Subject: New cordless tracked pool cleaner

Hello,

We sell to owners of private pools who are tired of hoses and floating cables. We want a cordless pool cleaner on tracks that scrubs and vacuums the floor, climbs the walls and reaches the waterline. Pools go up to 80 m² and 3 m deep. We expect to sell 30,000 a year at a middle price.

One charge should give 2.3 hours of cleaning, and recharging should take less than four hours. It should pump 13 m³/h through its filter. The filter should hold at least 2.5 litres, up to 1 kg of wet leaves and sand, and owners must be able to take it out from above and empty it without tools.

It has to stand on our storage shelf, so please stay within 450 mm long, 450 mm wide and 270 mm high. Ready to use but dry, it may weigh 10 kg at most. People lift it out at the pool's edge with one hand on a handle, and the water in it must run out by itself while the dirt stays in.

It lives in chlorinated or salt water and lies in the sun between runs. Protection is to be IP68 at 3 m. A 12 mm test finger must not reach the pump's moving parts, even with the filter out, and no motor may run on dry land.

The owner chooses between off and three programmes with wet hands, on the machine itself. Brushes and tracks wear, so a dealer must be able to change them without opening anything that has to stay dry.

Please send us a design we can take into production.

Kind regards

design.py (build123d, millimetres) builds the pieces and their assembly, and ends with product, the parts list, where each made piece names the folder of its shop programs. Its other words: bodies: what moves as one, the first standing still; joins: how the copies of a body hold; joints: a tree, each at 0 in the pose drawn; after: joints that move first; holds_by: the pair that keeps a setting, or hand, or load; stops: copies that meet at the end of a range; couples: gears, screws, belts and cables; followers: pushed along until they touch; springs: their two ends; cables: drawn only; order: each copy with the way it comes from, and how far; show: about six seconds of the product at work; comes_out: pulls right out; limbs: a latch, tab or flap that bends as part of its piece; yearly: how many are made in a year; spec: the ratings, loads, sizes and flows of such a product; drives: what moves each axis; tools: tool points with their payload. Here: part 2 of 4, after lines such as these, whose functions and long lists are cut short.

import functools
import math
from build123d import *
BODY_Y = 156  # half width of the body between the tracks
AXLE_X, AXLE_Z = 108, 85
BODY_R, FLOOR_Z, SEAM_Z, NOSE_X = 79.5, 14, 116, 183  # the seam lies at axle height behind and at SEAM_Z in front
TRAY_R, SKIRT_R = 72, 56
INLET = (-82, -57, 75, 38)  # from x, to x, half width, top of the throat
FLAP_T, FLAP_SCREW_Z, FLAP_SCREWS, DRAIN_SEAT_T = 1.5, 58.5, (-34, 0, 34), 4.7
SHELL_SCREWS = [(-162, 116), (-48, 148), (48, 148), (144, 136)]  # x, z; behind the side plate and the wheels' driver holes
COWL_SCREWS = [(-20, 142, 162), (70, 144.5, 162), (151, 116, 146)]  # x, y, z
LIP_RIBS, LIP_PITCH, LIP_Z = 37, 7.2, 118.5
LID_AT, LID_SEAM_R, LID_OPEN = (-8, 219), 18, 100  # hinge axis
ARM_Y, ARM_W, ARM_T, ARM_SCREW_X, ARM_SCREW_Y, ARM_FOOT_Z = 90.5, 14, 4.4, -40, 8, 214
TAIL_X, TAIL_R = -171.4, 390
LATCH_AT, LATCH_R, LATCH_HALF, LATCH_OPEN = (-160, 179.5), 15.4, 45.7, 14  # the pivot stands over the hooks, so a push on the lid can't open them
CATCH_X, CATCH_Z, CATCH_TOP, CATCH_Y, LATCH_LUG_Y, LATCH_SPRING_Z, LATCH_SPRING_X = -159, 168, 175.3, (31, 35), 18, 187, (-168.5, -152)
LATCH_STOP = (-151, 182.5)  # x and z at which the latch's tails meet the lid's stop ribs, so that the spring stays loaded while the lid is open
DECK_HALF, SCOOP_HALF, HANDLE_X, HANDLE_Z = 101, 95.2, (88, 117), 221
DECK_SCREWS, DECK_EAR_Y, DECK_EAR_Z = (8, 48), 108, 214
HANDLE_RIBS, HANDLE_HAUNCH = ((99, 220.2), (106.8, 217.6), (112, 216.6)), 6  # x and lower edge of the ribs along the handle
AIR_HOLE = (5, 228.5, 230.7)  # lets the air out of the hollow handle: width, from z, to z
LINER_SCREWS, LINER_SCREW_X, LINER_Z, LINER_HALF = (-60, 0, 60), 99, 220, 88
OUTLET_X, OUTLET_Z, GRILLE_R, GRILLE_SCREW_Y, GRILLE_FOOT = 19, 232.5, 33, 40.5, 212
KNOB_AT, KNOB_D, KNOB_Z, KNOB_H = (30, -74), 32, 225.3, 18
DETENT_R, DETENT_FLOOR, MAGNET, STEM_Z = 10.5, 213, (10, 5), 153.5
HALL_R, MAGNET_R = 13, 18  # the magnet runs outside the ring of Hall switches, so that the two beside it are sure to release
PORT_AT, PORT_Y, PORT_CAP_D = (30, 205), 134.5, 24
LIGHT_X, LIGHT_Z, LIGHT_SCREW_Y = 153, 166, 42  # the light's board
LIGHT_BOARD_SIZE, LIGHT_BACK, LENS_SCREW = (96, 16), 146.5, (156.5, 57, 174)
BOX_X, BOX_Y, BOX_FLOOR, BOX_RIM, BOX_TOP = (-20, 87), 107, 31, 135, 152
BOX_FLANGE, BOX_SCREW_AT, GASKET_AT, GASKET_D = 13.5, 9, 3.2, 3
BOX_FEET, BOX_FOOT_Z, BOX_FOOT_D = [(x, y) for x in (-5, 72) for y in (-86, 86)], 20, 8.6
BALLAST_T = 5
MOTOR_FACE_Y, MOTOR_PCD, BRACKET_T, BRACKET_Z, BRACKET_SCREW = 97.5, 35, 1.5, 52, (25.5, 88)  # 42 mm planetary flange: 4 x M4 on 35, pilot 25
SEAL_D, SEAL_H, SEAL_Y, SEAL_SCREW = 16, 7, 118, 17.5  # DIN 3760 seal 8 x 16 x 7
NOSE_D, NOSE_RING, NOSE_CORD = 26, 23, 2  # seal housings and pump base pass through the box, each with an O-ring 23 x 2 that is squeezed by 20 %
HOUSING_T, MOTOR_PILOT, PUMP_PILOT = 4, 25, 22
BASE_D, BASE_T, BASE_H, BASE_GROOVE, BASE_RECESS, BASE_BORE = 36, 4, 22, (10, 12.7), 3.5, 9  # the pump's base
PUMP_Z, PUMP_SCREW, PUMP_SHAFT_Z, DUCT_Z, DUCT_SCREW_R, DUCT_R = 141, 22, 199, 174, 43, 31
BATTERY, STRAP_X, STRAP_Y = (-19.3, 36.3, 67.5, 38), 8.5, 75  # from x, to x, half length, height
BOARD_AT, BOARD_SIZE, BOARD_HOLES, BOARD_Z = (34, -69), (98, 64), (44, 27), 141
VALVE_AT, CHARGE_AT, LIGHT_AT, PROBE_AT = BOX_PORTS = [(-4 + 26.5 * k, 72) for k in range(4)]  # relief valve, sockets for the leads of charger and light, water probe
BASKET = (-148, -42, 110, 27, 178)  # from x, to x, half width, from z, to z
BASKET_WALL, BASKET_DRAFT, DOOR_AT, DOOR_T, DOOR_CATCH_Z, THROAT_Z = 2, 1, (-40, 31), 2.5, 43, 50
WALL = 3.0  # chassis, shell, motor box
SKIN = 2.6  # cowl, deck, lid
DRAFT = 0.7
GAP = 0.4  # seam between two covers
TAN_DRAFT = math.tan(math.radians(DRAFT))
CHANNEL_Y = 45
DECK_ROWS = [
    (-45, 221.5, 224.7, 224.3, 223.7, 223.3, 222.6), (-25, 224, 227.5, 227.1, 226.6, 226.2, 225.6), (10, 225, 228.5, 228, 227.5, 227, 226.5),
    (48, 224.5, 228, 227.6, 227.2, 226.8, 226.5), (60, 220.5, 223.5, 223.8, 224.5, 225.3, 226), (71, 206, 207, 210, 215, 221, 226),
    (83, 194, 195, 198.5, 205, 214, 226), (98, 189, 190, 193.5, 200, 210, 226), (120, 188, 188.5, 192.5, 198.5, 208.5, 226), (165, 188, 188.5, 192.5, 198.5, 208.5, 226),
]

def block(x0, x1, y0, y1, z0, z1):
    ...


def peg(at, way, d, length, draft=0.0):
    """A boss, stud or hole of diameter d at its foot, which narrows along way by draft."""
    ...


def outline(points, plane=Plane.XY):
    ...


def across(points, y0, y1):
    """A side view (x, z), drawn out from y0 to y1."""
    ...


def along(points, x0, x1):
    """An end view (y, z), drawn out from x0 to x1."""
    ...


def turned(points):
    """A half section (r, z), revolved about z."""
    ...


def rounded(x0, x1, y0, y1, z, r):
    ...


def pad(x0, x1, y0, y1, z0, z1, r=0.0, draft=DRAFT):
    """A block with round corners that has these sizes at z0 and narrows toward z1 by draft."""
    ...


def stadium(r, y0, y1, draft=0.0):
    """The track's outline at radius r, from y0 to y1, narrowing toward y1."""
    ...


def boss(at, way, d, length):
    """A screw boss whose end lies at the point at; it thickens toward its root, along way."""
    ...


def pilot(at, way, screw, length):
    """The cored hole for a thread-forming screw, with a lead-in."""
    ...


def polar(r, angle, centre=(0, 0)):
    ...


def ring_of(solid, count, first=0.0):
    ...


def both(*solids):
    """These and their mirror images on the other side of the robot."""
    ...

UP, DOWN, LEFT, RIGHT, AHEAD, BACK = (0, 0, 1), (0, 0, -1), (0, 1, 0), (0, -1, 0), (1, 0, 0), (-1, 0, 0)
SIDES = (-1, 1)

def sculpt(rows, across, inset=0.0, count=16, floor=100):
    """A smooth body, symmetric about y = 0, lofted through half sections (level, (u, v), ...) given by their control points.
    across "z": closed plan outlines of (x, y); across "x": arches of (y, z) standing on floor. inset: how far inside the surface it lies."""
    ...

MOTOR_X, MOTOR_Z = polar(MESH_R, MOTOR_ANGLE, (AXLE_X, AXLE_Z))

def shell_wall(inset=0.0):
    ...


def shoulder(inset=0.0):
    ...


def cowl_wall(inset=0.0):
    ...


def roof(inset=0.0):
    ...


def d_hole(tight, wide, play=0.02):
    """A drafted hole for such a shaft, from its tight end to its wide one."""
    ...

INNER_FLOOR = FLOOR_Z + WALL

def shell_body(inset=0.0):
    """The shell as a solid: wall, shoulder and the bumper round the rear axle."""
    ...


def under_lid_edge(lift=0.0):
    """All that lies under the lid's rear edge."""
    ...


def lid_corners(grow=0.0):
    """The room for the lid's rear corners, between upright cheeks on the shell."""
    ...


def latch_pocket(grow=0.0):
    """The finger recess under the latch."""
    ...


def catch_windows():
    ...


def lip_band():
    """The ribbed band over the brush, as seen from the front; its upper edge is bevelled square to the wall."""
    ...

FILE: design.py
def make_shell():
    with BuildPart() as shell:
        add(shell_body())
        add(shell_body(WALL), mode=Mode.SUBTRACT)
        pocket = latch_pocket(SKIN) & across([(-200, 140), (CATCH_X + 2.2, 140), (CATCH_X + SKIN, CATCH_TOP), (CATCH_X - 1, CATCH_TOP), (CATCH_X - 5, 179), (-200, 179)], -60, 60)
        within = shell_wall(WALL * 0.75) & shoulder(WALL * 0.75)
        add([part & within for part in (pocket, *both(*(boss((x, y, z + WALL), UP, 7.6, 40) for x, y, z in COWL_SCREWS)))])  # bosses
        fillet(shell.edges().filter_by(lambda edge: edge.is_closed and (edge @ 0).Z > 130).sort_by(SortBy.LENGTH)[-1], 3)
        add([cowl_wall(-GAP / 2).cut(under_lid_edge()), lid_corners(), dormer(-GAP / 2)], mode=Mode.SUBTRACT)
        add([latch_pocket(), *catch_windows()], mode=Mode.SUBTRACT)
        add(across([(-250, 50), (250, 50), (250, SEAM_Z), (0, SEAM_Z), (0, AXLE_Z), (-250, AXLE_Z)], -200, 200), mode=Mode.SUBTRACT)
        add(both(stadium(SKIRT_R, 148, 160)), mode=Mode.SUBTRACT)
        # the lip: a sunk band with upright ribs
        band = lip_band()
        grooves = [block(160, 210, (k - LIP_RIBS / 2) * LIP_PITCH - 2, (k - LIP_RIBS / 2) * LIP_PITCH + 2, 100, 150) for k in range(1, LIP_RIBS)]
        add(band.cut(shell_wall(0.7)), mode=Mode.SUBTRACT)
        add(band.cut(shell_wall(1.9) & block(160, 210, -140, 140, LIP_Z + 1, 150)) & Compound(grooves), mode=Mode.SUBTRACT)
        add(band & block(160, 210, -140, 140, 100, LIP_Z), mode=Mode.SUBTRACT)
        add(both(*(peg((x, 148, z), LEFT, 3.9, 12) for x, z in SHELL_SCREWS), *(pilot((x, y, z + WALL), UP, 2.9, deep) for (x, y, z), deep in zip(COWL_SCREWS, (7.5, 13, 12)))), mode=Mode.SUBTRACT)
    return shell.part


# ---------------------------------------------------------------- cowl, light and handle
@functools.cache
def dome(inset=0.0):
    """Cowl, deck and lid as one solid."""
    return cowl_wall(inset) & roof(inset)


def behind_seam(gap):
    """What lies behind the seam round the lid's hinge."""
    x, z = LID_AT
    return block(-200, x, -200, 200, 150, 260).cut(peg((x, -200, z), LEFT, 2 * (LID_SEAM_R - gap), 400), block(x - LID_SEAM_R + gap, x, -200, 200, 100, z))


def lid_room(gap):
    """What belongs to the lid: behind the seam round its hinge, and above the bevelled seat on the cowl's flanks."""
    def section(x, y, z):
        return Wire.make_polygon([(x, s * (y + d), z + d - gap * 1.4) for s, d in ((-1, 40), (-1, -45), (1, -45), (1, 40))])
    seat = Solid.make_loft([section(LID_AT[0], 127.3, 213), section(-146, 120.5, 199.4)], ruled=True)
    x, z, r = LID_AT[0] - LID_SEAM_R - 6, LID_AT[1] - 1, 5.95 + gap
    corner = block(x, x + 12, 119, 170, 195, z).cut(peg((x, 119, z), LEFT, 2 * r, 60))
    return (seat & behind_seam(gap)).cut(*both(corner))


def handle_slot():
    smile = [(HANDLE_X[1] + 3, 94), (135, 84), (142.5, 70), (148.5, 45), (150, 0)]
    with BuildPart() as slot:
        with BuildSketch(Plane.XY.offset(180)) as plan:
            with BuildLine():
                Spline(*smile, *[(x, -y) for x, y in smile[-2::-1]])
                Polyline((smile[0][0], -94), (HANDLE_X[1], -91), (HANDLE_X[1], 91), smile[0])
            make_face()
            fillet(plan.vertices().group_by(Axis.X)[0], 5)
            fillet(plan.vertices().group_by(Axis.X)[-1], 2.5)
        extrude(amount=60)
    return slot.part


def handle_rib(x, z):
    """A rib from flank to flank. It runs over the liner at height z, and deepens beside it to carry the handle's load through the cheek."""
    low = z - HANDLE_HAUNCH
    half = [(LINER_HALF + 0.5, z), (SCOOP_HALF + 1.3, low), (BODY_Y, low), (BODY_Y, 240)]
    return along([*half, *((-y, h) for y, h in reversed(half))], x - 2, x + 2) & pad(x - 0.7, x + 0.7, -BODY_Y - 1, BODY_Y + 1, low - 1, 240, 0, -0.55)


def deck_opening(grow=0.0, z=200, draft=DRAFT):
    return pad(-80, HANDLE_X[0] + grow, -DECK_HALF - grow, DECK_HALF + grow, z, 250, 12 + grow, -draft)


def crescent(grow=0.0, narrows=0.0):
    """The light strip, as seen from the front and drawn out along x."""
    low, high = [(108, 171), (92, 166.3), (70, 164), (0, 163)], [(108, 173), (85, 170.6), (44, 169), (0, 168.5)]

    def section(x, g):
        rims = [[(x, y + g * (y > 100), z + way * g) for y, z in rim] for rim, way in ((low, -1), (high, 1))]
        rims = [[*rim, *((x, -y, z) for _, y, z in rim[-2::-1])] for rim in rims]
        return Wire([Edge.make_spline(rims[0]), Edge.make_line(rims[0][-1], rims[1][-1]), Edge.make_spline(rims[1][::-1]), Edge.make_line(rims[1][0], rims[0][0])])
    return Solid.make_loft([section(125, grow), section(185, grow - narrows)], ruled=True)


def dormer(inset=0.0):
    """The flat seat of the charging socket on the left flank."""
    (x, z), r = PORT_AT, 14 - inset
    body = peg((x, 110, z), LEFT, 2 * r, 40).fuse(across([(x - r, z), (x - r - 0.5, 175), (x + r + 0.5, 175), (x + r, z)], 110, 150))
    lean = 0.01 if inset else 0
    return body & along([(100, 170), (PORT_Y - inset + 35 * lean, 170), (PORT_Y - inset - 25 * lean, 230), (100, 230)], 0, 60)


def under_cowl(lift=0.0):
    low, high = COWL_SCREWS[2][2] + lift, COWL_SCREWS[0][2] + lift
    return across([(-300, 50), (300, 50), (300, low), (138, low), (112, high), (-300, high)], -300, 300)


def air_hole(grow=0.0):
    """In the back of the handle."""
    width, low, high = AIR_HOLE
    return pad(-width / 2 - grow, width / 2 + grow, low - grow, high + grow, HANDLE_X[0] + 4, HANDLE_X[0] - 1, 0.5, -2).moved(Plane.YZ.location)


def make_cowl():
    with BuildPart() as cowl:
        add([dome(), dormer()])
        add([dome(SKIN), dormer(SKIN)], mode=Mode.SUBTRACT)
        inside = dome(SKIN / 2)
        frame = deck_opening(2, HANDLE_Z, 2 * DRAFT) & block(LID_AT[0] - 6, 100, -120, 120, 200, 250)
        beam = deck_opening(2.8, HANDLE_Z - WALL, 2 * DRAFT) & across([(62, 200), (100, 200), (100, 250), (58, 250)], -120, 120)  # behind the handle
        bosses = [*(boss((x, s * DECK_EAR_Y, DECK_EAR_Z), UP, 7, 25) for x in DECK_SCREWS for s in SIDES), *(boss((LINER_SCREW_X, y, LINER_Z), UP, 6.4, 20) for y in LINER_SCREWS)]
        ribs = [*(handle_rib(x, z) for x, z in HANDLE_RIBS), *(pad(HANDLE_X[0] + 1, 107, y - 0.7, y + 0.7, HANDLE_Z, 235, 0, -DRAFT) for y in (-80, -40, -20, 20, 40, 80)),
                *both(pad(HANDLE_X[0] + 0.8, HANDLE_X[0] + 2.2, SCOOP_HALF + 1.5, BODY_Y, HANDLE_Z - HANDLE_HAUNCH, 240, 0, -0.55))]  # in the handle and its shoulders
        cheeks = both(pad(HANDLE_X[0] - 3, HANDLE_X[1] + 6, SCOOP_HALF + 0.5, SCOOP_HALF + 2.1, 205, 240, 0, -0.55),
                      deck_opening(2.8, 208, 2 * DRAFT) & block(HANDLE_X[0] - 11, HANDLE_X[0] + 2, SCOOP_HALF + 1.2, 120, 200, 250))  # close the scoop's sides
        add([part & inside for part in (frame, beam, *bosses, *ribs, *cheeks, *both(boss(LENS_SCREW, UP, 6.4, 16)))])
        add(both(pilot(LENS_SCREW, UP, 2.9, 7.6)), mode=Mode.SUBTRACT)
        add([deck_opening(), handle_slot(), air_hole(), lid_room(GAP / 2), crescent(), under_cowl(), block(-250, -139, -200, 200, 100, 250)], mode=Mode.SUBTRACT)
        for x, y, z in COWL_SCREWS:  # tabs under the shell
            reach = Pos(x, y, z) * Rot(0, 0, 90 if x < 100 else 42)
            add(both(Solid.extrude(Face(rounded(-14, 4.4, -6, 6, 0, 3)), (0, 0, WALL)).moved(reach).cut(cowl_wall(SKIN / 2))))
            add(both(peg((x, y, z), UP, 3.4, WALL)), mode=Mode.SUBTRACT)
        add([peg((PORT_AT[0], 125, PORT_AT[1]), LEFT, 12.4, 20), peg((PORT_AT[0], PORT_Y, PORT_AT[1]), LEFT, 23, 10)], mode=Mode.SUBTRACT)
        add([*(pilot((x, s * DECK_EAR_Y, DECK_EAR_Z), UP, 2.9, deep) for x, deep in zip(DECK_SCREWS, (12, 15)) for s in SIDES), *(pilot((LINER_SCREW_X, y, LINER_Z), UP, 2.9, 7.8) for y in LINER_SCREWS)], mode=Mode.SUBTRACT)
    return cowl.part


LINER_SLOPE = 0.19


def make_handle_liner():
    (x0, x1), t = (HANDLE_X[0] + 3.2, HANDLE_X[1] - 2.6), WALL
    z0, z1 = (HANDLE_Z - 0.1 - (x - HANDLE_X[0]) * LINER_SLOPE for x in (x0, x1))
    with BuildPart() as liner:
        add(across([(x0, z0), (x0, z0 - t), (x1, z1 - t), (x1, z1)], -LINER_HALF, LINER_HALF))
        add([across([(x1 - 9, z1 + 0.5), (x1 - 2, z1 - t - 0.6), (x1 - 1, z1 - 1)], y - 1, y + 1) for y in range(-48, 49, 6)])  # finger ribs
        add([peg((LINER_SCREW_X, y, LINER_Z), DOWN, 9, 5) for y in LINER_SCREWS])
        add([hole for y in LINER_SCREWS for hole in (peg((LINER_SCREW_X, y, LINER_Z - 2.4), DOWN, 6, 5), peg((LINER_SCREW_X, y, LINER_Z), DOWN, 3.2, 5))], mode=Mode.SUBTRACT)
    return liner.part


def light_trough(wall=0.0):
    """The trough behind the lens in which the light's board is potted: its inside, or with wall its outside."""
    w, h = (size / 2 + 0.2 + wall for size in LIGHT_BOARD_SIZE)
    return pad(-w, w, -h, h, 172, LIGHT_BACK - (not wall), 2 + wall, DRAFT if wall else -DRAFT).moved(Pos(0, 0, LIGHT_Z) * Plane.YZ.location)


def light_bosses():
    return [boss((LIGHT_X, s * LIGHT_SCREW_Y, LIGHT_Z), AHEAD, 6, 16) for s in SIDES]


def make_light_lens():
    x, y, z = LENS_SCREW
    ears = both(pad(LIGHT_BOARD_SIZE[0] / 2 + 1, y + 4.5, z - 2.65, z + 0.15, 172, x - 4, 0, 0.55).moved(Plane.YZ.location))
    with BuildPart() as lens:
        add(crescent(-0.05, 0.6) & cowl_wall(0.3))
        add(crescent(3).fuse(light_trough(1.9), *ears) & cowl_wall(SKIN + 0.12))  # flange and trough
        add(cowl_wall(SKIN + 1.6).cut(light_trough(1.9).cut(light_trough()), *ears), mode=Mode.SUBTRACT)
        add([post & cowl_wall(SKIN + 0.8) for post in light_bosses()])
        add([pilot((LIGHT_X, s * LIGHT_SCREW_Y, LIGHT_Z), AHEAD, 2.9, 9) for s in SIDES], mode=Mode.SUBTRACT)
        add(both(peg((x, y, z + 1), DOWN, 3.2, 4), block(x - 5, x, y - 1.6, y + 1.6, z - 3, z + 1)), mode=Mode.SUBTRACT)
    return lens.part


def make_potting():
    """Clear resin round the light's board and the ends of its lead."""
    w, h = (size / 2 for size in LIGHT_BOARD_SIZE)
    with BuildPart() as potting:
        add(light_trough() & cowl_wall(SKIN + 1.6) & block(LIGHT_BACK + 0.5, 172, -60, 60, 150, 180))
        board = pad(-w, w, -h, h, LIGHT_X - BOARD_T, LIGHT_X, 2, 0).moved(Pos(0, 0, LIGHT_Z) * Plane.YZ.location)
        add([board, *light_bosses(), *(peg((LIGHT_X - BOARD_T, s * LIGHT_SCREW_Y, LIGHT_Z), BACK, 5.6, 2.5) for s in SIDES)], mode=Mode.SUBTRACT)
    return potting.part


# ---------------------------------------------------------------- deck, grille and knob
@functools.cache
def deck_surface(inset=0.0):
    rows = [(x, (0, low), (25, low), (CHANNEL_Y - 8, low), (CHANNEL_Y - 3, low), (CHANNEL_Y + 1, a), (CHANNEL_Y + 7, a), (72, b), (88, c), (96, d), (104, e), (112, 2 * e - d)) for x, low, a, b, c, d, e in DECK_ROWS]
    return sculpt(rows, "x", inset, 54, floor=150)


def mound(inset=0.0):
    """The raised ring round the outlet."""
    top = OUTLET_Z - inset
    with BuildPart() as ring:
        with BuildSketch(Plane.XZ):
            with BuildLine():
                Spline((35.5 - inset / 4, top), (39.5 - inset * 0.6, 230.3 - inset * 0.75), (42 - inset * 0.7, 226.5 - inset * 0.7), (46 - inset, 222.5 - inset * 0.4), tangents=((1, 0), (1, -0.8)))
                Polyline((46 - inset, 222.5 - inset * 0.4), (47.5 - inset, 180), (0, 180), (0, top), (35.5 - inset / 4, top))
            make_face()
        revolve(axis=Axis.Z)
    return ring.part.moved(Pos(OUTLET_X, 0, 0))


@functools.cache
def deck_body(inset=0.0):
    return deck_surface(inset).fuse(mound(inset))


def make_deck():
    half, (kx, ky), (hx, hz) = DECK_HALF - GAP / 2, KNOB_AT, LID_AT
    r = 12 - GAP / 2
    arc_from, arc_to = HANDLE_X[0] - 12, HANDLE_X[0] - 12 + math.sqrt(r * r - (SCOOP_HALF - DECK_HALF + 12) ** 2)
    smile = [(121, SCOOP_HALF), (136, 85), (143.5, 70.7), (149.5, 45.3), (151, 0)]
    with BuildPart() as deck:
        add(deck_body())
        add(deck_body(SKIN), mode=Mode.SUBTRACT)
        with BuildSketch(Plane.XY.offset(170)):
            with BuildLine():
                Spline(*smile, *[(x, -y) for x, y in smile[-2::-1]])
                Polyline((arc_from, -half), (-40, -half), (-40, half), (arc_from, half))
                for s in SIDES:
                    RadiusArc((arc_from, s * half), (arc_to, s * SCOOP_HALF), s * r)
                    Line((arc_to, s * SCOOP_HALF), (smile[0][0], s * SCOOP_HALF))
            make_face()
        extrude(amount=80, mode=Mode.INTERSECT)
        add(behind_seam(GAP / 2), mode=Mode.SUBTRACT)
        # under it: skirts with ears, hinge lugs and the lid's stops, bosses for the grille, the knob's bearing and detent
        foot = DECK_EAR_Z - SKIN
        under = [*both(pad(hx - 16, 56, half - SKIN, half - 0.25, foot, 230, 0, -0.6), pad(hx - 16, hx + 16, ARM_Y - ARM_W / 2 - 3.5, ARM_Y - ARM_W / 2 - 0.5, hz - 5, 230, 0, -DRAFT),
                       pad(hx - 15, hx - 11, ARM_Y - ARM_W / 2 - 1.5, ARM_Y + ARM_W / 2 + 1.5, hz + ARM_T / 2, 230, 0, -DRAFT), boss((OUTLET_X, GRILLE_SCREW_Y, GRILLE_FOOT + 2.5), UP, 6.4, 20)),
                 boss((kx, ky, KNOB_Z - 0.3 - SKIN), UP, KNOB_D + 6, 8), boss((kx, ky, GRILLE_FOOT), UP, 15, 12), boss((kx - DETENT_R, ky, DETENT_FLOOR - 2), UP, 8, 13)]
        add([part & deck_body(SKIN / 2) for part in under])
        add([ear for x in DECK_SCREWS for ear in both(pad(x - 6, x + 6, half - 2, DECK_EAR_Y + 4.5, foot, DECK_EAR_Z, 1, 0))])
        holes = [*both(*(peg((x, DECK_EAR_Y, 200), UP, 3.2, 20) for x in DECK_SCREWS), peg((hx, 78, hz), LEFT, 3.92, 30), pilot((OUTLET_X, GRILLE_SCREW_Y, GRILLE_FOOT + 2.5), UP, 2.9, 8)),
                 peg((OUTLET_X, 0, 225), UP, 2 * GRILLE_R + 0.5, 10), peg((kx, ky, KNOB_Z - 0.3), UP, KNOB_D + 1.4, 8, -1), peg((kx, ky, GRILLE_FOOT), UP, 10.4, 14, 0.5),
                 peg((kx - DETENT_R, ky, DETENT_FLOOR), UP, 4.15, 14, -0.5)]
        add(holes, mode=Mode.SUBTRACT)
    return deck.part


GRILLE_EYE, GUARD_SUNK = 10.3, 2.5


def make_grille():
    top, hexagon = OUTLET_Z - GRILLE_FOOT, GRILLE_EYE
    side = hexagon * math.tan(math.radians(30))
    with BuildPart() as grille:
        with BuildSketch(Plane.XZ):
            Polygon((DUCT_R, 0), (GRILLE_R + 0.2, 0), (GRILLE_R - 0.05, top - 0.4), (GRILLE_R - 0.45, top), (29, top), (29.1, top - 2.6), (DUCT_R - 0.3, top - 5), align=None)
        revolve(axis=Axis.Z)
        bars = [(0, -35, -2 * side), (hexagon, -35, side), (2 * hexagon, -35, 2 * side), (-hexagon, -side - 0.6, side + 0.6)]
        vanes = [vane for x, y0, y1 in bars for vane in ring_of(pad(x - 1.1, x + 1.1, y0, y1, top, top - 5, 0, 2), 3)]
        add(vanes[0].fuse(*vanes[1:]) & peg((0, 0, 0), UP, 2 * DUCT_R + 1, 30))
        add(ring_of(pad(-hexagon, 0.5, -0.8, 0.8, top - GUARD_SUNK, top - 5, 0, 2), 3))  # spokes sunk in the eye keep a finger out
        with BuildSketch():  # ears
            SlotCenterToCenter(2 * GRILLE_SCREW_Y, 9, rotation=90)
            Circle(DUCT_R + 1, mode=Mode.SUBTRACT)
            with GridLocations(0, 2 * GRILLE_SCREW_Y, 1, 2):
                Circle(1.6, mode=Mode.SUBTRACT)
        extrude(amount=2.5)
    return grille.part


KNOB_FLUTES, KNOB_CAP_H, STEM_SEAT = 52, 3, 5


def stem_end(play=0.0):
    """The flatted end of the knob's stem."""
    return peg((0, 0, 0), UP, 9 + 2 * play, STEM_SEAT, 1) & pad(-3.4 - play, 3.4 + play, -6, 6, 0, STEM_SEAT, 0, 1)


def make_knob():
    r, h = KNOB_D / 2, KNOB_H - KNOB_CAP_H
    with BuildPart() as knob:
        with BuildSketch(Plane.XZ):
            Polygon((0, 0), (r - 0.6, 0), (r - 1.3, h), (r - 3.2, h), (r - 3.2, h - 3), (r - 3.4, 2.8), (6.8, 2.8), (6.6, STEM_SEAT + 2), (0, STEM_SEAT + 2), align=None)
        revolve(axis=Axis.Z)
        flute = Solid.make_loft([outline([(tip - 1.2, -0.8, z), (tip, -0.35, z), (tip, 0.35, z), (tip - 1.2, 0.8, z)]) for z, tip in ((0, r), (h, r - 0.7))], ruled=True)
        add(ring_of(flute, KNOB_FLUTES))
        add([stem_end(0.03), peg((0, 0, 0), UP, 3.2, 10)], mode=Mode.SUBTRACT)
        add(ring_of(turned([(0, 0), (1.75, 0), (0.5, 0.9), (0, 0.9)]).moved(Pos(DETENT_R, 0, 0)), 4), mode=Mode.SUBTRACT)  # detents
    return knob.part


def make_knob_cap():
    r, bore = KNOB_D / 2 - 0.7, KNOB_D / 2 - 3.2
    with BuildPart() as cap:
        with BuildSketch(Plane.XZ):
            Polygon((0, 0.8), (bore - 1.6, 0.8), (bore - 1.5, -3), (bore - 0.4, -3), (bore - 0.04, -2.4), (bore - 0.04, 0), (r, 0), (r - 0.05, 1), (r - 2.2, KNOB_CAP_H), (0, KNOB_CAP_H), align=None)
        revolve(axis=Axis.Z)
        add([turned([(4.6, KNOB_CAP_H - 0.3), (5.4, KNOB_CAP_H - 0.3), (5.4, KNOB_CAP_H), (4.6, KNOB_CAP_H)]), *ring_of(block(5, 12.4, -0.35, 0.35, KNOB_CAP_H - 0.3, KNOB_CAP_H), 4, 45)], mode=Mode.SUBTRACT)  # ticks
    return cap.part


def make_knob_stem():
    """z = 0 at its foot, just over the motor box; the magnet lies toward -x."""
    shoulder_z, seat = GRILLE_FOOT - 0.15 - STEM_Z, KNOB_Z - STEM_Z
    with BuildPart() as stem:
        with BuildSketch(Plane.XZ):
            Polygon((5.6, 0), (7.9, 0), (6.35, shoulder_z), (5.05, shoulder_z), (4.92, seat), (0, seat), (0, seat - 3), (2.4, seat - 3), (2.7, shoulder_z - 2), (4.1, shoulder_z - 4), align=None)
        revolve(axis=Axis.Z)
        add(stem_end().moved(Pos(0, 0, seat)))
        add([peg((-MAGNET_R, 0, 0), UP, MAGNET[0] + 4, MAGNET[1] + 2, 1), pad(-MAGNET_R, -6.5, -1.2, 1.2, 0, MAGNET[1] + 1, 0, 1)])  # the magnet's cup and its arm
        add([peg((-MAGNET_R, 0, 0), UP, MAGNET[0] + 0.2, MAGNET[1], 0.5), pilot((0, 0, seat + STEM_SEAT), DOWN, 2.9, 9)], mode=Mode.SUBTRACT)
    return stem.part


PORT_THREAD = (18, 1.5, 11)  # M18 x 1.5 and its depth


def make_port_cap(tapped=True):
    r, h = PORT_CAP_D / 2, 21
    with BuildPart() as cap:
        with BuildSketch(Plane.XZ):
            Polygon((8.3, 0), (r - 0.8, 0), (r - 1.2, h - 1.5), (r - 2.6, h), (0, h), (0, h - 2.5), (8.12, h - 2.5), align=None)
        revolve(axis=Axis.Z)
        add(ring_of(pad(r - 2, r + 0.2, -1.7, 1.7, 0, h - 2, 0, 1.3), 12))
        add(peg((0, 0, h - 1), UP, 4, 2.5, 2))  # stud for the tether
        if tapped:
            add(peg((0, 0, 0), UP, PORT_THREAD[0], PORT_THREAD[2]), mode=Mode.SUBTRACT)
    return cap.part


# ---------------------------------------------------------------- lid and latch
def tail(inset=0.0):
    """What lies ahead of the arched rear face of lid and latch."""
    return peg((TAIL_X + TAIL_R, 0, 150), UP, 2 * (TAIL_R + 1.6 - inset), 100, 2.3).rotate(Axis((TAIL_X + TAIL_R, 0, 0), UP), 90)


@functools.cache
def lid_body(inset=0.0):
    """The roof, stepped down to a band along the rear edge."""
    ahead = Solid.make_cone(357 - inset / 2, 322 - inset / 2, 70, Plane((178, 0, 150 - inset), x_dir=LEFT)).fuse(block(-100, 0, -150, 150, 100, 260))
    plan = cowl_wall(inset) & block(-200, 0, -150, 150, 170, 250) & tail(inset)
    return (plan & ahead & roof(inset)).fuse(plan.cut(ahead) & roof(inset).moved(Pos(0, 0, -1.8)), glue=True)


def latch_outline(gap=0.0, lean=2.5):
    """The latch as seen from behind, rounded at the top about its pivot."""
    x, z = LATCH_AT
    sides = along([(-LATCH_HALF - gap, 195), (lean - LATCH_HALF - gap, 164), (LATCH_HALF - lean + gap, 164), (LATCH_HALF + gap, 195)], -180, x + 4)
    return sides & peg((x, -60, z), LEFT, 2 * (LATCH_R + gap), 120).fuse(block(-180, x + 4, -60, 60, 150, z + 4))

def make_lid():
    x, z = LATCH_AT
    with BuildPart() as lid:
        add(lid_body())
        add(lid_body(SKIN), mode=Mode.SUBTRACT)
        add(lid_room(-GAP / 2).fuse(block(-200, -145, -150, 150, 150, 250)), mode=Mode.INTERSECT)
        add([under_lid_edge(0.02), latch_outline(GAP / 2, -0.35)], mode=Mode.SUBTRACT)  # the window has upright sides
        add(pad(-10, 9, -31, 31, 0, 5, 7, -45).moved(Pos(TAIL_X, 0, 203.1) * Rot(0, -8, 0)), mode=Mode.SUBTRACT)  # thumb rest
        # under it: ribbed bosses for the hinge arms, lugs, stop ribs and spring seat for the latch, ribs that hold the basket down by its middle bar
        screws = [(ARM_SCREW_X, s * (ARM_Y + d), ARM_FOOT_Z) for s in SIDES for d in (-ARM_SCREW_Y, ARM_SCREW_Y)]
        seat, (stop_x, stop_z) = LATCH_SPRING_X[1], LATCH_STOP
        under = [*(boss(at, UP, 6.4, 16) for at in screws), *(pad(a - 8, a + 10.5, b - 0.8, b + 0.8, c, 232, 0, -DRAFT) for a, b, c in screws), pad(seat, seat + 2, -7, 7, LATCH_SPRING_Z - 4, 212, 0, -DRAFT),
                 *both(pad(seat - 6, seat + 1, 3.3, 4.9, LATCH_SPRING_Z - 4, 212, 0, -DRAFT), pad(x - 3.3, x + 3.3, LATCH_LUG_Y - 3.8, LATCH_LUG_Y, z - 3.1, 212, 0, -0.6),
                       pad(stop_x - 0.8, stop_x + 0.8, LATCH_LUG_Y - 1.5, LATCH_LUG_Y + 5, stop_z + 0.03, 212, 0, -0.6),
                       pad(BASKET_MID - 10, BASKET_MID + 10, 59.3, 60.7, BASKET[4] + 0.3, 225, 0, -0.6), pad(-140, -50, 59.3, 60.7, 203, 230, 0, -0.6))]
        add([part & roof(SKIN - 0.3) if part.center().X > -135 else part & roof(SKIN + 0.6) for part in under])
        add([*(pilot(at, UP, 2.9, 7.6) for at in screws), *both(peg((x, LATCH_LUG_Y - 5, z), LEFT, 2.92, 6))], mode=Mode.SUBTRACT)
    return lid.part


def make_hinge_arm():
    """A gooseneck about the lid's axis (y)."""
    foot, spoke, half = ARM_FOOT_Z - LID_AT[1], 180 + LID_OPEN, ARM_W / 2
    screw = ARM_SCREW_X - LID_AT[0]
    with BuildPart() as arm:
        with BuildSketch(Plane.XZ):
            Circle(21 + ARM_T)
            Circle(21, mode=Mode.SUBTRACT)
            Polygon((0, foot), (-40, foot), (-40, -40), polar(45, spoke), polar(15, spoke), align=None, mode=Mode.INTERSECT)
            Rectangle(24.6, ARM_T, align=(Align.MIN, Align.CENTER), rotation=spoke)
            Circle(4.4)
            Circle(2.1, mode=Mode.SUBTRACT)
        extrude(amount=half, both=True)
        with BuildSketch(Plane.XY.offset(foot)):
            with Locations((screw + 3, 0)):
                RectangleRounded(15, 2 * ARM_SCREW_Y + 8, 3)
            with Locations(*[(screw, s * ARM_SCREW_Y) for s in SIDES]):
                Circle(1.6, mode=Mode.SUBTRACT)
        extrude(amount=-WALL)
    return arm.part


def make_latch():
    (x, z), (stop_x, stop_z) = LATCH_AT, LATCH_STOP
    with BuildPart() as latch:
        add((tail() & latch_outline()).cut(tail(SKIN)))
        add(along([(-28, 163), (-24.5, 171), (24.5, 171), (28, 163)], -180, -160), mode=Mode.SUBTRACT)
        # behind it: cheeks with their tails, hooks, the spring's peg, and a shelf that shuts the finger recess off from the pump's suction
        cheek = across([(-175, CATCH_TOP - 1), (CATCH_X - 0.8, CATCH_TOP - 1), (CATCH_X - 0.8, z - 3.3), (x + 3.4, z - 1.3), (stop_x + 1, z - 0.3), (stop_x + 1, stop_z - 0.04), (stop_x - 2, stop_z + 0.02),
                        (x, z + 4.3), (-175, z + 4.5)], 0, 50)
        hook = across([(-175, CATCH_Z - 3.6), (CATCH_X - 0.8, CATCH_Z - 3.4), (CATCH_X + 2, CATCH_Z - 0.6), (CATCH_X + 2, CATCH_Z), (CATCH_X - 0.03, CATCH_Z), (CATCH_X - 0.03, CATCH_TOP - 1.5), (-175, CATCH_TOP - 1.2)], 0, 50)
        shelf = across([(-175, CATCH_TOP - 2.3), (CATCH_X - 0.5, CATCH_TOP - 2), (CATCH_X - 0.5, CATCH_TOP - 0.4), (-175, CATCH_TOP - 0.1)], -50, 50)
        drafted = [pad(y0, y1, 150, 200, -171, stop_x + 2).moved(Plane.YZ.location) for y0, y1 in ((LATCH_LUG_Y + 0.3, LATCH_LUG_Y + 3.3), CATCH_Y, (-43.6, 43.6))]
        add([part & tail(SKIN / 2) for part in (*both(cheek & drafted[0], hook & drafted[1]), shelf & drafted[2])])
        add([peg((TAIL_X + 1.5, 0, LATCH_SPRING_Z), AHEAD, 6, LATCH_SPRING_X[0] - TAIL_X - 1.5), peg((TAIL_X + 1.5, 0, LATCH_SPRING_Z), AHEAD, 3.4, 5, 3)])
        add(both(peg((x, LATCH_LUG_Y, z), LEFT, 3.2, 4)), mode=Mode.SUBTRACT)
    return latch.part


# ---------------------------------------------------------------- motor box
BOX_SPREAD = (BOX_RIM - BOX_FLOOR) * TAN_DRAFT
FLANGE_T = 4.2
BOX_SCREWS = [(x, y) for x in (BOX_X[0] - BOX_SPREAD - BOX_SCREW_AT, BOX_X[1] + BOX_SPREAD + BOX_SCREW_AT) for y in (-96, -48, 0, 48, 96)]
BOX_SCREWS += [(x, s * (BOX_Y + BOX_SPREAD + BOX_SCREW_AT)) for x in (2, 30, 82) for s in SIDES]
PUMP_SCREWS = [(OUTLET_X + a * PUMP_SCREW, b * PUMP_SCREW) for a in SIDES for b in SIDES]
DUCT_SCREWS = [polar(DUCT_SCREW_R, 45 + 90 * k, (OUTLET_X, 0)) for k in range(4)]
BOARD_SCREWS = [(BOARD_AT[0] + a * BOARD_HOLES[0], BOARD_AT[1] + b * BOARD_HOLES[1]) for a in SIDES for b in SIDES]
BRACKET_SCREWS = [(MOTOR_X + a * BRACKET_SCREW[0], b * BRACKET_SCREW[1]) for a in SIDES for b in SIDES]
STRAP_Z = BOX_FLOOR + BATTERY[3] + 1.4
SEAL_Z = PUMP_Z + BASE_H
GUARD_FINS, GUARD_R, COLLAR_TOP = 20, (37, 41), BOX_TOP + 4


def box_wall(offset, z0, z1, draft=DRAFT):
    """The box's outline, offset from the inside of its rim at z0, narrowing toward z1."""
    d = BOX_SPREAD + offset
    return pad(BOX_X[0] - d, BOX_X[1] + d, -BOX_Y - d, BOX_Y + d, z0, z1, 6 + d, draft)


def seal_seat(depth):
    """Collar for a seal housing and its cap, which lies on z = 0; and its holes."""
    with BuildPart() as seat:
        with BuildSketch():
            Circle(NOSE_D / 2 + 2.9)
            with GridLocations(2 * SEAL_SCREW, 0, 2, 1):
                Circle(3.4)
            Rectangle(2 * SEAL_SCREW, 3)
        extrude(amount=-depth, taper=-1)
    bore = turned([(0, 0), (NOSE_D / 2 + 0.4, 0), (NOSE_D / 2 + 0.11, -0.6), (NOSE_D / 2, -13), (0, -13)])
    return seat.part, [bore, *(pilot((s * SEAL_SCREW, 0, 0), DOWN, 2.9, 9) for s in SIDES)]


def make_box_tub():
    bottom, under = BOX_FLOOR - WALL, BOX_RIM - FLANGE_T
    seat, seat_holes = seal_seat(SEAL_Y - BOX_Y - 2)
    end = Plane((MOTOR_X, SEAL_Y, MOTOR_Z), x_dir=AHEAD, z_dir=LEFT).location
    with BuildPart() as tub:
        add([box_wall(WALL, BOX_RIM, bottom), box_wall(BOX_FLANGE, BOX_RIM, under)])
        add(box_wall(0, BOX_RIM, BOX_FLOOR), mode=Mode.SUBTRACT)
        add(box_wall(GASKET_AT + 1.9, BOX_RIM, BOX_RIM - 2.3, 0).cut(box_wall(GASKET_AT - 1.9, BOX_RIM, BOX_RIM - 2.3, 0)), mode=Mode.SUBTRACT)
        add([peg((x, y, under + 1), DOWN, 7.6, 9, 1) for x, y in BOX_SCREWS])
        add(both(seat.moved(end)))
        # outside: feet, and ribs that hold the ballast down
        add([boss((x, y, BOX_FOOT_Z), UP, BOX_FOOT_D, BOX_FLOOR - BOX_FOOT_Z - 1) for x, y in BOX_FEET])
        add([peg((x, y, BOX_FLOOR - 1), UP, BOX_FOOT_D, 5, 2) for x, y in BOX_FEET])
        for x, s in ((BOX_X[0], -1), (BOX_X[1], 1)):  # ribs against the water's pressure
            rib = across([(x + s * 2, bottom + 2), (x + s * 4.5, bottom + 2), (x + s * 13, under + 1), (x + s * 2.5, under + 1)], -BOX_Y, BOX_Y)
            add([rib & pad(-50, 120, y - 1.9, y + 1.9, BOX_RIM, bottom, 0, 0.55) for y in (-72, -30, -14, 14, 30, 72)])
        add([pad(x - 1.1, x + 1.1, -BOX_Y + 2, BOX_Y - 2, bottom + 1, INNER_FLOOR + BALLAST_T) for x in (15, 52)])
        add([pad(BOX_X[0] - 1, BOX_X[1] + 1, y - 1.1, y + 1.1, bottom + 1, bottom - 7) for y in (-54, -22, 22, 54)])  # the floor's ribs
        # inside: posts for motors and battery strap, fences round the battery
        add([boss((x, y, BRACKET_Z), DOWN, 7.4, BRACKET_Z - BOX_FLOOR + 1) for x, y in BRACKET_SCREWS])
        add([boss((STRAP_X, s * STRAP_Y, STRAP_Z), DOWN, 8, STRAP_Z - BOX_FLOOR + 1) for s in SIDES])
        add([pad(BATTERY[1] + 0.2, BATTERY[1] + 2.4, -50, 50, BOX_FLOOR - 1, BOX_FLOOR + 14), *both(pad(-16, 1, BATTERY[2] + 0.2, BATTERY[2] + 2.4, BOX_FLOOR - 1, BOX_FLOOR + 14))])
        holes = [*(pilot((x, y, BOX_RIM), DOWN, 3.5, 11) for x, y in BOX_SCREWS), *(pilot((x, y, BOX_FOOT_Z), UP, 4.2, 12.5) for x, y in BOX_FEET),
                 *(pilot((x, y, BRACKET_Z), DOWN, 3.5, 13) for x, y in BRACKET_SCREWS),
                 *(peg((x, y, bottom), UP, 3.6, BRACKET_Z - bottom - 16, DRAFT) for x, y in BRACKET_SCREWS), *both(*(hole.moved(end) for hole in seat_holes)),
                 *both(pilot((STRAP_X, STRAP_Y, STRAP_Z), DOWN, 3.5, 13), peg((STRAP_X, STRAP_Y, bottom), UP, 4.4, STRAP_Z - bottom - 15.5, 0.7))]
        add(holes, mode=Mode.SUBTRACT)
    return tub.part


def make_box_gasket():
    with BuildPart() as gasket:
        rim = box_wall(GASKET_AT, 0, 1, 0).faces().sort_by(Axis.Z)[0].outer_wire()
        with BuildSketch(Plane(rim @ 0, z_dir=rim % 0)):
            Circle(GASKET_D / 2)
        sweep(path=rim)
    return gasket.part


def make_box_cover():
    ceiling = BOX_TOP - WALL
    r, low, high, axis = NOSE_D / 2, PUMP_Z + BASE_T, COLLAR_TOP, Pos(OUTLET_X, 0, 0)
    with BuildPart() as cover:
        add([box_wall(WALL, BOX_RIM, BOX_TOP), box_wall(BOX_FLANGE, BOX_RIM, BOX_RIM + WALL)])
        add(box_wall(0, BOX_RIM, ceiling), mode=Mode.SUBTRACT)
        # outside: gussets on the flange, the collar for the pump's base, posts for the duct, and fins that keep fingers out of its mouth
        x0, x1 = BOX_X[0] - BOX_SPREAD, BOX_X[1] + BOX_SPREAD
        add([across([(x + s * 2, BOX_RIM + 2), (x + s * 12.5, BOX_RIM + 2), (x + s * 2, BOX_TOP - 2)], y - 1, y + 1) & pad(-50, 120, y - 1, y + 1, BOX_RIM, BOX_TOP, 0, 1) for x, s in ((x0, -1), (x1, 1)) for y in (-72, -24, 24, 72)])
        add(turned([(0, low), (r + 2.9, low), (r + 3, ceiling + 1), (r + 2.9, high), (0, high)]).moved(axis))
        add([boss((x, y, DUCT_Z), DOWN, 7.4, DUCT_Z - BOX_TOP + 1) for x, y in DUCT_SCREWS])
        add([fin.moved(axis) for fin in ring_of(pad(*GUARD_R, -1.1, 1.1, BOX_TOP - 1, DUCT_Z - 0.3), GUARD_FINS, 45)])
        # inside: the pump motor's bosses, the board's bosses, ribs against the water's pressure, and ribs that locate it in the tub
        add(both(*(pad(x0 - 1, x1 + 1, y - 1.1, y + 1.1, ceiling + 1, ceiling - 5) for y in (35.5, 57, 87))))
        add([boss((x, y, PUMP_Z), UP, 7.4, ceiling - PUMP_Z + 1) for x, y in PUMP_SCREWS] + [boss((x, y, BOARD_Z), UP, 6.4, ceiling - BOARD_Z + 1) for x, y in BOARD_SCREWS])
        for y in (-15, 15, 94):
            for x, s in ((x0, 1), (x1, -1)):
                rib = across([(x - s, ceiling + 1), (x + s * 6, ceiling + 1), (x + s * 3, BOX_RIM - 4), (x + s * 1.2, BOX_RIM - 4), (x + s * 0.2, BOX_RIM), (x - s, BOX_RIM)], y - 2, y + 2)
                add(rib & pad(-50, 120, y - 1.1, y + 1.1, BOX_TOP, BOX_RIM - 5))
        holes = [*(peg((x, y, BOX_RIM), UP, 3.9, WALL) for x, y in BOX_SCREWS), *(peg((x, y, ceiling), UP, 12.2, WALL) for x, y in BOX_PORTS),
                 *(hole for x, y in DUCT_SCREWS for hole in (pilot((x, y, DUCT_Z), DOWN, 3.5, 12), peg((x, y, ceiling), UP, 3.6, DUCT_Z - ceiling - 15, DRAFT))),
                 *(pilot((x, y, PUMP_Z), UP, 3.5, 8.5) for x, y in PUMP_SCREWS),
                 *(pilot((x, y, BOARD_Z), UP, 2.9, 8.6) for x, y in BOARD_SCREWS), turned([(0, low), (r + 0.7, low), (r + 0.14, low + 1.5), (r + 0.05, high), (0, high)]).moved(axis)]
        add(holes, mode=Mode.SUBTRACT)
    return cover.part


HOUSING_L, HOUSING_HALF, HOUSING_STEP = SEAL_Y - MOTOR_FACE_Y, 17, 3


def make_seal_housing():
    """Sits on a gearmotor's pilot and holds its shaft seal, so that the two stay in line; its nose locates the motor in the tub. The motor's face is z = 0."""
    r, seal, end, pilot_r = NOSE_D / 2, SEAL_D / 2 - 0.02, HOUSING_L, MOTOR_PILOT / 2 + 0.2
    with BuildPart() as housing:
        add(pad(-HOUSING_HALF, HOUSING_HALF, -HOUSING_HALF, HOUSING_HALF, 0, HOUSING_T, 4.5, 1))
        with BuildSketch(Plane.XZ):
            Polygon((0, HOUSING_T), (r, HOUSING_T), (r - 0.12, end - HOUSING_STEP - 0.3), (r - 0.4, end - HOUSING_STEP), (NOSE_RING / 2, end - HOUSING_STEP),
                    (NOSE_RING / 2, end - 0.5), (NOSE_RING / 2 - 0.4, end), (0, end), align=None)
        revolve(axis=Axis.Z)
        with BuildSketch(Plane.XZ):
            Polygon((0, 0), (pilot_r + 0.3, 0), (pilot_r, 0.3), (pilot_r, 2.2), (10, 2.2), (9.9, end - SEAL_H - 2.5), (4.5, end - SEAL_H - 2.5), (4.5, end - SEAL_H),
                    (seal, end - SEAL_H), (seal, end - 1), (seal + 0.5, end), (0, end), align=None)
        revolve(axis=Axis.Z, mode=Mode.SUBTRACT)
        add(ring_of(peg((MOTOR_PILOT / 2 + 0.46, 0, 2.2), DOWN, 1, 1.8), 6))  # crush ribs centre it without play
        add([peg((*polar(MOTOR_PCD / 2, 45 + 90 * k), 0), UP, 4.4, HOUSING_T) for k in range(4)], mode=Mode.SUBTRACT)
    return housing.part


BASE_CHAMFER, BASE_PILOT = 0.5, PUMP_PILOT + 0.04


def make_pump_base():
    """Sits on the pump motor's pilot, holds its shaft seal and carries its heat through the cover into the pump's inflow. The motor's face is z = 0."""
    r, seal, pilot_r, c = NOSE_D / 2, SEAL_D / 2, BASE_PILOT / 2, BASE_CHAMFER
    with BuildPart() as base:
        with BuildSketch(Plane.XZ):
            Polygon((pilot_r + c, 0), (BASE_D / 2, 0), (BASE_D / 2, BASE_T), (r, BASE_T), (r, BASE_GROOVE[0]), (NOSE_RING / 2, BASE_GROOVE[0]), (NOSE_RING / 2, BASE_GROOVE[1]), (r, BASE_GROOVE[1]),
                    (r, BASE_H - 2 * c), (r - 2 * c, BASE_H), (seal + c, BASE_H), (seal, BASE_H - 2 * c), (seal, BASE_H - SEAL_H), (BASE_BORE / 2, BASE_H - SEAL_H),
                    (BASE_BORE / 2, BASE_RECESS), (pilot_r, BASE_RECESS), (pilot_r, c), align=None)
        revolve(axis=Axis.Z)
    return base.part


SEAL_CAP_T, SEAL_CAP_SIZE, SEAL_CAP_HOLE = 1, (43, 30), 13.6  # it bears on the seal's outer ring only, and keeps the O-ring in


def make_seal_cap():
    with BuildPart() as cap:
        with BuildSketch():
            RectangleRounded(*SEAL_CAP_SIZE, 6)
            Circle(SEAL_CAP_HOLE / 2, mode=Mode.SUBTRACT)
            with GridLocations(2 * SEAL_SCREW, 0, 2, 1):
                Circle(1.6, mode=Mode.SUBTRACT)
        extrude(amount=SEAL_CAP_T)
    return cap.part


BRACKET_HALF, BRACKET_FOOT, BRACKET_TOP, BRACKET_SPIGOT = 30, 21.5, MOTOR_Z + 21 - BRACKET_Z, NOSE_D + 0.4
BRACKET_Y = MOTOR_FACE_Y + HOUSING_T


def make_motor_bracket():
    """The foot's underside is z = 0, and the seal housing lies against y = 0."""
    t, axis = BRACKET_T, MOTOR_Z - BRACKET_Z
    with BuildPart() as bracket:
        with BuildSketch(Plane.YZ) as section:
            Polygon((-BRACKET_FOOT, 0), (t, 0), (t, BRACKET_TOP), (0, BRACKET_TOP), (0, t), (-BRACKET_FOOT, t), align=None)
            fillet(section.vertices().sort_by_distance((t, 0, 0))[0], 2 * t)
            fillet(section.vertices().sort_by_distance((0, t, 0))[0], t)
        extrude(amount=BRACKET_HALF, both=True)
        add([peg((0, 0, axis), LEFT, BRACKET_SPIGOT, t), *(peg((x, 0, axis + z), LEFT, 4.5, t) for x, z in (polar(MOTOR_PCD / 2, 45 + 90 * k) for k in range(4))),
             *(peg((s * BRACKET_SCREW[0], BRACKET_SCREW[1] - BRACKET_Y, 0), UP, 4, t) for s in SIDES)], mode=Mode.SUBTRACT)
    return bracket.part


STRAP_SIZE, STRAP_T = (2 * STRAP_Y + 14, 20), 1.5


def make_battery_strap():
    with BuildPart() as strap:
        with BuildSketch():
            RectangleRounded(*STRAP_SIZE, 3)
            with GridLocations(2 * STRAP_Y, 0, 2, 1):
                Circle(2, mode=Mode.SUBTRACT)
        extrude(amount=STRAP_T)
    return strap.part


PAD_SIZE = (120, 20, 2)


def make_battery_pad():
    with BuildPart() as foam:
        with BuildSketch():
            RectangleRounded(*PAD_SIZE[:2], 2)
        extrude(amount=PAD_SIZE[2])
    return foam.part


BOARD_T = 1.6


def make_main_board():
    with BuildPart() as board:
        with BuildSketch():
            RectangleRounded(*BOARD_SIZE, 3)
            with GridLocations(2 * BOARD_HOLES[0], 2 * BOARD_HOLES[1], 2, 2):
                Circle(1.6, mode=Mode.SUBTRACT)
            with Locations(CONNECTORS["pump"][:2]), GridLocations(0, 3.96, 1, 3):  # JST VH pins
                Circle(0.85, mode=Mode.SUBTRACT)
        extrude(amount=BOARD_T)
    return board.part


def make_light_board():
    with BuildPart() as board:
        with BuildSketch():
            RectangleRounded(*LIGHT_BOARD_SIZE, 2)
            with GridLocations(2 * LIGHT_SCREW_Y, 0, 2, 1):
                Circle(1.6, mode=Mode.SUBTRACT)
        extrude(amount=BOARD_T)
    return board.part


# ---------------------------------------------------------------- pump
BLADES, BLADE_R, BLADE_PITCH, BLADE_SPAN, IMPELLER_Z = 4, DUCT_R - 1, 35, 72, 194  # 13 m3/h against 0.03 bar take 0.09 N m at 2600 rpm, with the seal
BLADE_SHAPE = (0.5, 0.8, 0.95, 1, 0.95, 0.8, 0.5)  # thickness from edge to edge


def blade(low, high, wider=1.0):
    """One blade about +x, from low to high about its middle surface. Left-handed: turning anticlockwise from above, it drives the water up."""
    def section(angle, thick):
        corners = ((5, 1.5 * low), (BLADE_R + 3, low), (BLADE_R + 3, high), (5, 1.5 * high))
        return Wire.make_polygon([(*polar(r, angle), z * thick - BLADE_PITCH * angle / 360) for r, z in corners])
    return Solid.make_loft([section(BLADE_SPAN * wider * (k / (len(BLADE_SHAPE) - 1) - 0.5), thick) for k, thick in enumerate(BLADE_SHAPE)])


def make_impeller():
    seat = PUMP_SHAFT_Z - IMPELLER_Z
    with BuildPart() as impeller:
        add(ring_of(blade(-1, 1) & peg((0, 0, -20), UP, 2 * BLADE_R, 40), BLADES))
        add(turned([(0, -11), (6.6, -11), (7.2, -7), (7.4, 0), (7.2, 7), (6.8, 11), (5, 11), (4.8, seat + 2.5), (2.15, seat + 2.5), (2.15, seat), (0, seat)]))
        add(d_hole(seat, -11), mode=Mode.SUBTRACT)
    return impeller.part


DUCT_H, DUCT_SEAL = GRILLE_FOOT - 2 - DUCT_Z, (68, 62, 3)  # the foam ring between duct and grille is squeezed by a third


def make_duct_seal():
    return tube(*DUCT_SEAL)


def make_duct():
    top = DUCT_H
    with BuildPart() as duct:
        with BuildSketch(Plane.XZ):
            with BuildLine():
                RadiusArc((DUCT_R + 7.3, 0), (DUCT_R + 0.3, 7), 7)
                Polyline((DUCT_R + 0.3, 7), (DUCT_R, top), (DUCT_R + 2.2, top), (DUCT_R + 2.7, 7))
                RadiusArc((DUCT_R + 2.7, 7), (DUCT_R + 7.3, 2.4), -4.6)
                Polyline((DUCT_R + 7.3, 2.4), (DUCT_R + 8, 2.4), (DUCT_R + 8, 0), (DUCT_R + 7.3, 0))
            make_face()
        revolve(axis=Axis.Z)
        with BuildSketch():
            with PolarLocations(DUCT_SCREW_R, 4, 45):
                SlotOverall(11, 9)
                Circle(1.95, mode=Mode.SUBTRACT)
        extrude(amount=2.4)
    return duct.part


# ---------------------------------------------------------------- filter basket
BASKET_MID, MESH_T = (BASKET[0] + BASKET[1]) / 2, 0.4
BASKET_ROWS = ((39, 100), (108, 168))
BASKET_LEAN = math.tan(math.radians(BASKET_DRAFT))
MESH_Z = (BASKET_ROWS[0][0] - 3, BASKET_ROWS[1][1] + 3)


def basket_body(inset=0.0):
    x0, x1, half, z0, z1 = BASKET
    return pad(x0 + inset, x1 - inset, inset - half, half - inset, z0, z1 - inset, 6 - inset, BASKET_DRAFT)


def make_basket():
    x0, x1, half, z0, z1 = BASKET
    long, short = [(y - 22, y + 22) for y in (-75, -25, 25, 75)], [(BASKET_MID + s * 3.5, BASKET_MID + s * 41) for s in SIDES]
    keeper = block(x0 - 2, x0 + 6, -14, 14, z0, DOOR_CATCH_Z + 9)
    with BuildPart() as basket:
        add(basket_body())
        add(basket_body(BASKET_WALL), mode=Mode.SUBTRACT)
        for low, high in BASKET_ROWS:
            add([*(block(x0 - 1, x1 + 1, a, b, low, high).cut(keeper) for a, b in long), *(block(a, b, -half - 1, half + 1, low, high) for a, b in short)], mode=Mode.SUBTRACT)
        add([block(BASKET_MID + s * 6, BASKET_MID + s * 41, a, b, z1 - 3, z1) for s in SIDES for a, b in long], mode=Mode.SUBTRACT)
        with BuildSketch(Plane.YZ.offset(BASKET_MID)) as grip:
            Polygon((-56, z1 - 1), (56, z1 - 1), (50, z1 + 26), (-50, z1 + 26), align=None)
            fillet(grip.vertices().group_by(Axis.Y)[-1], 10)
            with Locations((0, z1 + 9.5)):
                RectangleRounded(88, 17, 6, mode=Mode.SUBTRACT)
        extrude(amount=2, both=True)
        lug = peg((DOOR_AT[0], half - 3.6, DOOR_AT[1]), LEFT, 8, 3.6).fuse(block(x1 - 5, DOOR_AT[0], half - 3.6, half, z0, DOOR_AT[1] + 4)).cut(basket_body(BASKET_WALL / 2))
        add(both(lug))
        add(both(peg((DOOR_AT[0], half - 5, DOOR_AT[1]), LEFT, 2.92, 6)), mode=Mode.SUBTRACT)
        add(block(x0 - 1, x0 + 3, -9, 9, DOOR_CATCH_Z, DOOR_CATCH_Z + 4.5), mode=Mode.SUBTRACT)  # for the door's catch; the mesh covers it
    return basket.part


def mesh_panel(width, height):
    with BuildPart() as panel:
        Box(width, height, MESH_T, align=(Align.CENTER, Align.CENTER, Align.MIN))
    return panel.part


INLET_MID, INLET_FLAP_X, CATCH_T = (INLET[0] + INLET[1]) / 2, INLET[0] - 11.5, 1.8


def make_basket_door():
    x0, x1, half, z0, _ = BASKET
    a, b, wide, _ = INLET
    bottom = z0 - DOOR_T
    with BuildPart() as door:
        add(pad(x0, x1, -half, half, bottom, z0, 6, 0))
        add(pad(x0 + 2.3, x0 + 4, -half + 8, half - 8, z0 - 1, z0 + 3, 0, 5))
        add([pad(a - 5.2, b + 5.2, -wide - 5.2, wide + 5.2, z0 - 1, THROAT_Z, 8, 1), *(boss((INLET_FLAP_X, y, THROAT_Z), DOWN, 6.4, THROAT_Z - z0 + 1) for y in FLAP_SCREWS)])
        add([peg((INLET_FLAP_X, y, THROAT_Z), UP, 5.6, FLAP_T - 0.2) for y in FLAP_SCREWS])
        add([pad(a - 3, b + 3, -wide - 3, wide + 3, bottom, THROAT_Z + 1, 6, 1), *(pilot((INLET_FLAP_X, y, THROAT_Z + FLAP_T - 0.2), DOWN, 2.2, 6.5) for y in FLAP_SCREWS)], mode=Mode.SUBTRACT)
        add([peg((INLET_FLAP_X, y, bottom), UP, 3.6, 16, DRAFT) for y in FLAP_SCREWS], mode=Mode.SUBTRACT)
        ear = across([(x1 - 14, bottom), (DOOR_AT[0] + 4, bottom), (DOOR_AT[0] + 3.8, DOOR_AT[1] + 4), (DOOR_AT[0] - 4, DOOR_AT[1] + 4)], half, half + 3) & pad(x0, 0, half + 0.2, half + 2.9, bottom, z0 + 10)
        add(both(ear, block(x1 - 14, x1 - 4, half - 3, half + 1, bottom, z0)))
        add(both(peg((DOOR_AT[0], half, DOOR_AT[1]), LEFT, 3.2, 4)), mode=Mode.SUBTRACT)
        # the catch: a springy tongue whose barb stands over a slot
        face, barb = x0 - 0.1, DOOR_CATCH_Z + 0.25
        add(block(x0 - 1, x0 + 1, -12, 12, bottom, z0))
        add(across([(face - CATCH_T, bottom), (face, bottom), (face, barb), (face + 1.3, barb), (face + 1.3, barb + 0.6), (face - 0.1, barb + 3.4), (face - 0.3, barb + 11), (face - CATCH_T + 0.3, barb + 11)], -12, 12) & pad(-200, 0, -12, 12, bottom, 60))
        add([block(face, face + 1.5, -8, 8, bottom, z0), *both(block(face, face + 1.5, 8, 13, z0 + 0.01, barb + 4))], mode=Mode.SUBTRACT)
    return door.part


INLET_FLAP_SIZE = (2 * INLET[2] + 10, INLET[1] + 5 - INLET_FLAP_X + 6)
FLAP_RIBS, FLAP_RIB_PITCH, FLAP_RIB = 11, 14, (3, 5)


def make_inlet_flap():
    """Ribs bridge the throat, so that the water in a lifted robot can't push the flap through; it bends between them and the strip."""
    (width, high), root, tip = FLAP_RIB, -6.5, 7 - INLET_FLAP_SIZE[1]
    with BuildPart() as flap:
        with BuildSketch():
            with Locations((0, 6 - INLET_FLAP_SIZE[1] / 2)):
                RectangleRounded(*INLET_FLAP_SIZE, 5)
            with Locations(*[(s, 0) for s in FLAP_SCREWS]):
                Circle(2.8, mode=Mode.SUBTRACT)
        extrude(amount=FLAP_T)
        rib = along([(root, FLAP_T), (root - 7, FLAP_T + high), (tip + 4, FLAP_T + high), (tip, FLAP_T)], -width / 2, width / 2)
        with GridLocations(FLAP_RIB_PITCH, 0, FLAP_RIBS, 1):
            add(rib)
    return flap.part


# ---------------------------------------------------------------- bought parts
@functools.cache
def tapping_screw(d, length):
    head, high = 1.9 * d, 0.83 * d
    with BuildPart() as screw:
        with BuildSketch(Plane.XZ):
            Polygon((0, -length), (0.1 * d, -length), (d / 2, 0.8 * d - length), (d / 2, 0), (head / 2, 0), (head / 2, 0.55 * high), (head / 3, high), (0, high), align=None)
        revolve(axis=Axis.Z)
        add([pad(-a, a, -b, b, high, high / 2, 0, 8) for a, b in ((0.45 * d, 0.13 * d), (0.13 * d, 0.45 * d))], mode=Mode.SUBTRACT)
    return screw.part


@functools.cache
def pan_screw(d, length):
    head, high = 8, 3.1  # ISO 7045, M4
    with BuildPart() as screw:
        with BuildSketch(Plane.XZ):
            Polygon((0, -length), (0.39 * d, -length), (d / 2, 0.12 * d - length), (d / 2, 0), (head / 2, 0), (head / 2, 0.45 * high), (0.3 * head, high), (0, high), align=None)
        revolve(axis=Axis.Z)
        add([pad(-a, a, -b, b, high, high / 2, 0, 8) for a, b in ((0.45 * d, 0.13 * d), (0.13 * d, 0.45 * d))], mode=Mode.SUBTRACT)
    return screw.part


def tube(outside, bore, length):
    with BuildPart() as part:
        with BuildSketch():
            Circle(outside / 2)
            Circle(bore / 2, mode=Mode.SUBTRACT)
        extrude(amount=length)
    return part.part


def dowel(d, length):
    with BuildPart() as pin:
        Cylinder(d / 2, length, align=(Align.CENTER, Align.CENTER, Align.MIN))
        chamfer(pin.edges().filter_by(GeomType.CIRCLE), d / 10 if d < 8 else 0.2)
    return pin.part


def make_lock_nut():
    with BuildPart() as nut:
        with BuildSketch():
            RegularPolygon(9, 6, major_radius=False)
            Circle(6, mode=Mode.SUBTRACT)
        extrude(amount=6)
    return nut.part


RING_CORD, RING_GROOVE = 1.5, 1.15  # the sockets' O-rings are squeezed by 23 %


def o_ring(bore, cord=RING_CORD):
    with BuildPart() as ring:
        Torus((bore + cord) / 2, cord / 2)
    return ring.part


FITTING_L, SOCKET_H, LEAD_PLUG_H = 9.5, 10, 25


def panel_fitting(*top):
    """What the four fittings in the box's cover share: M12 for a 12 mm hole, and a hexagon with an O-ring's groove, which lies on z = 0. top: the half section above it."""
    with BuildPart() as fitting:
        with BuildSketch(Plane.XZ):
            Polygon((0, -FITTING_L), (6, -FITTING_L), (6, 2), *top, align=None)
        revolve(axis=Axis.Z)
        with BuildSketch():
            RegularPolygon(9, 6, major_radius=False)
            Circle(5, mode=Mode.SUBTRACT)
        extrude(amount=4)
        add(tube(15.8, 12, RING_GROOVE), mode=Mode.SUBTRACT)
    return fitting.part


def make_box_socket():
    """For the light: a female M8 circular connector (IEC 61076-2-104) with four poles."""
    return panel_fitting((5.5, 2), (5.5, SOCKET_H), (4, SOCKET_H), (4, 2.5), (0, 2.5))


def make_charge_inlet():
    """For the charger: a male one with three poles, so that the two leads can't be swapped."""
    return panel_fitting((6, 4), (4, 4), (4, SOCKET_H), (2.8, SOCKET_H), (2.8, 4), (0, 4))


def make_relief_valve():
    """Vents the box if a cell gives off gas."""
    return panel_fitting((6, 4), (7.5, 4), (7.5, 9), (6.5, 10), (0, 10))


def make_water_probe():
    with BuildPart() as probe:
        add(panel_fitting((6, 6), (0, 6)))
        add([peg((x, 0, 6), UP, 2, 6) for x in (-3.5, 3.5)])
    return probe.part


def make_charge_coupling():
    """The inlet's mate, moulded onto a lead; the inlet's end is z = 0."""
    with BuildPart() as coupling:
        with BuildSketch(Plane.XZ):
            Polygon((0, -5), (2.7, -5), (2.7, 0), (4, 0), (4, -5), (5.5, -5), (5.5, 5), (4.5, 5), (4.5, 19), (3, LEAD_PLUG_H), (0, LEAD_PLUG_H), align=None)
        revolve(axis=Axis.Z)
    return coupling.part


def make_lead_plug():
    """The socket's mate, moulded onto a lead; its shoulder is z = 0."""
    with BuildPart() as plug:
        with BuildSketch(Plane.XZ):
            Polygon((0, -7), (3.5, -7), (4, -6.5), (4, 0), (5, 0), (5, 9), (4.5, 9), (4.5, 19), (3, LEAD_PLUG_H), (0, LEAD_PLUG_H), align=None)
        revolve(axis=Axis.Z)
    return plug.part
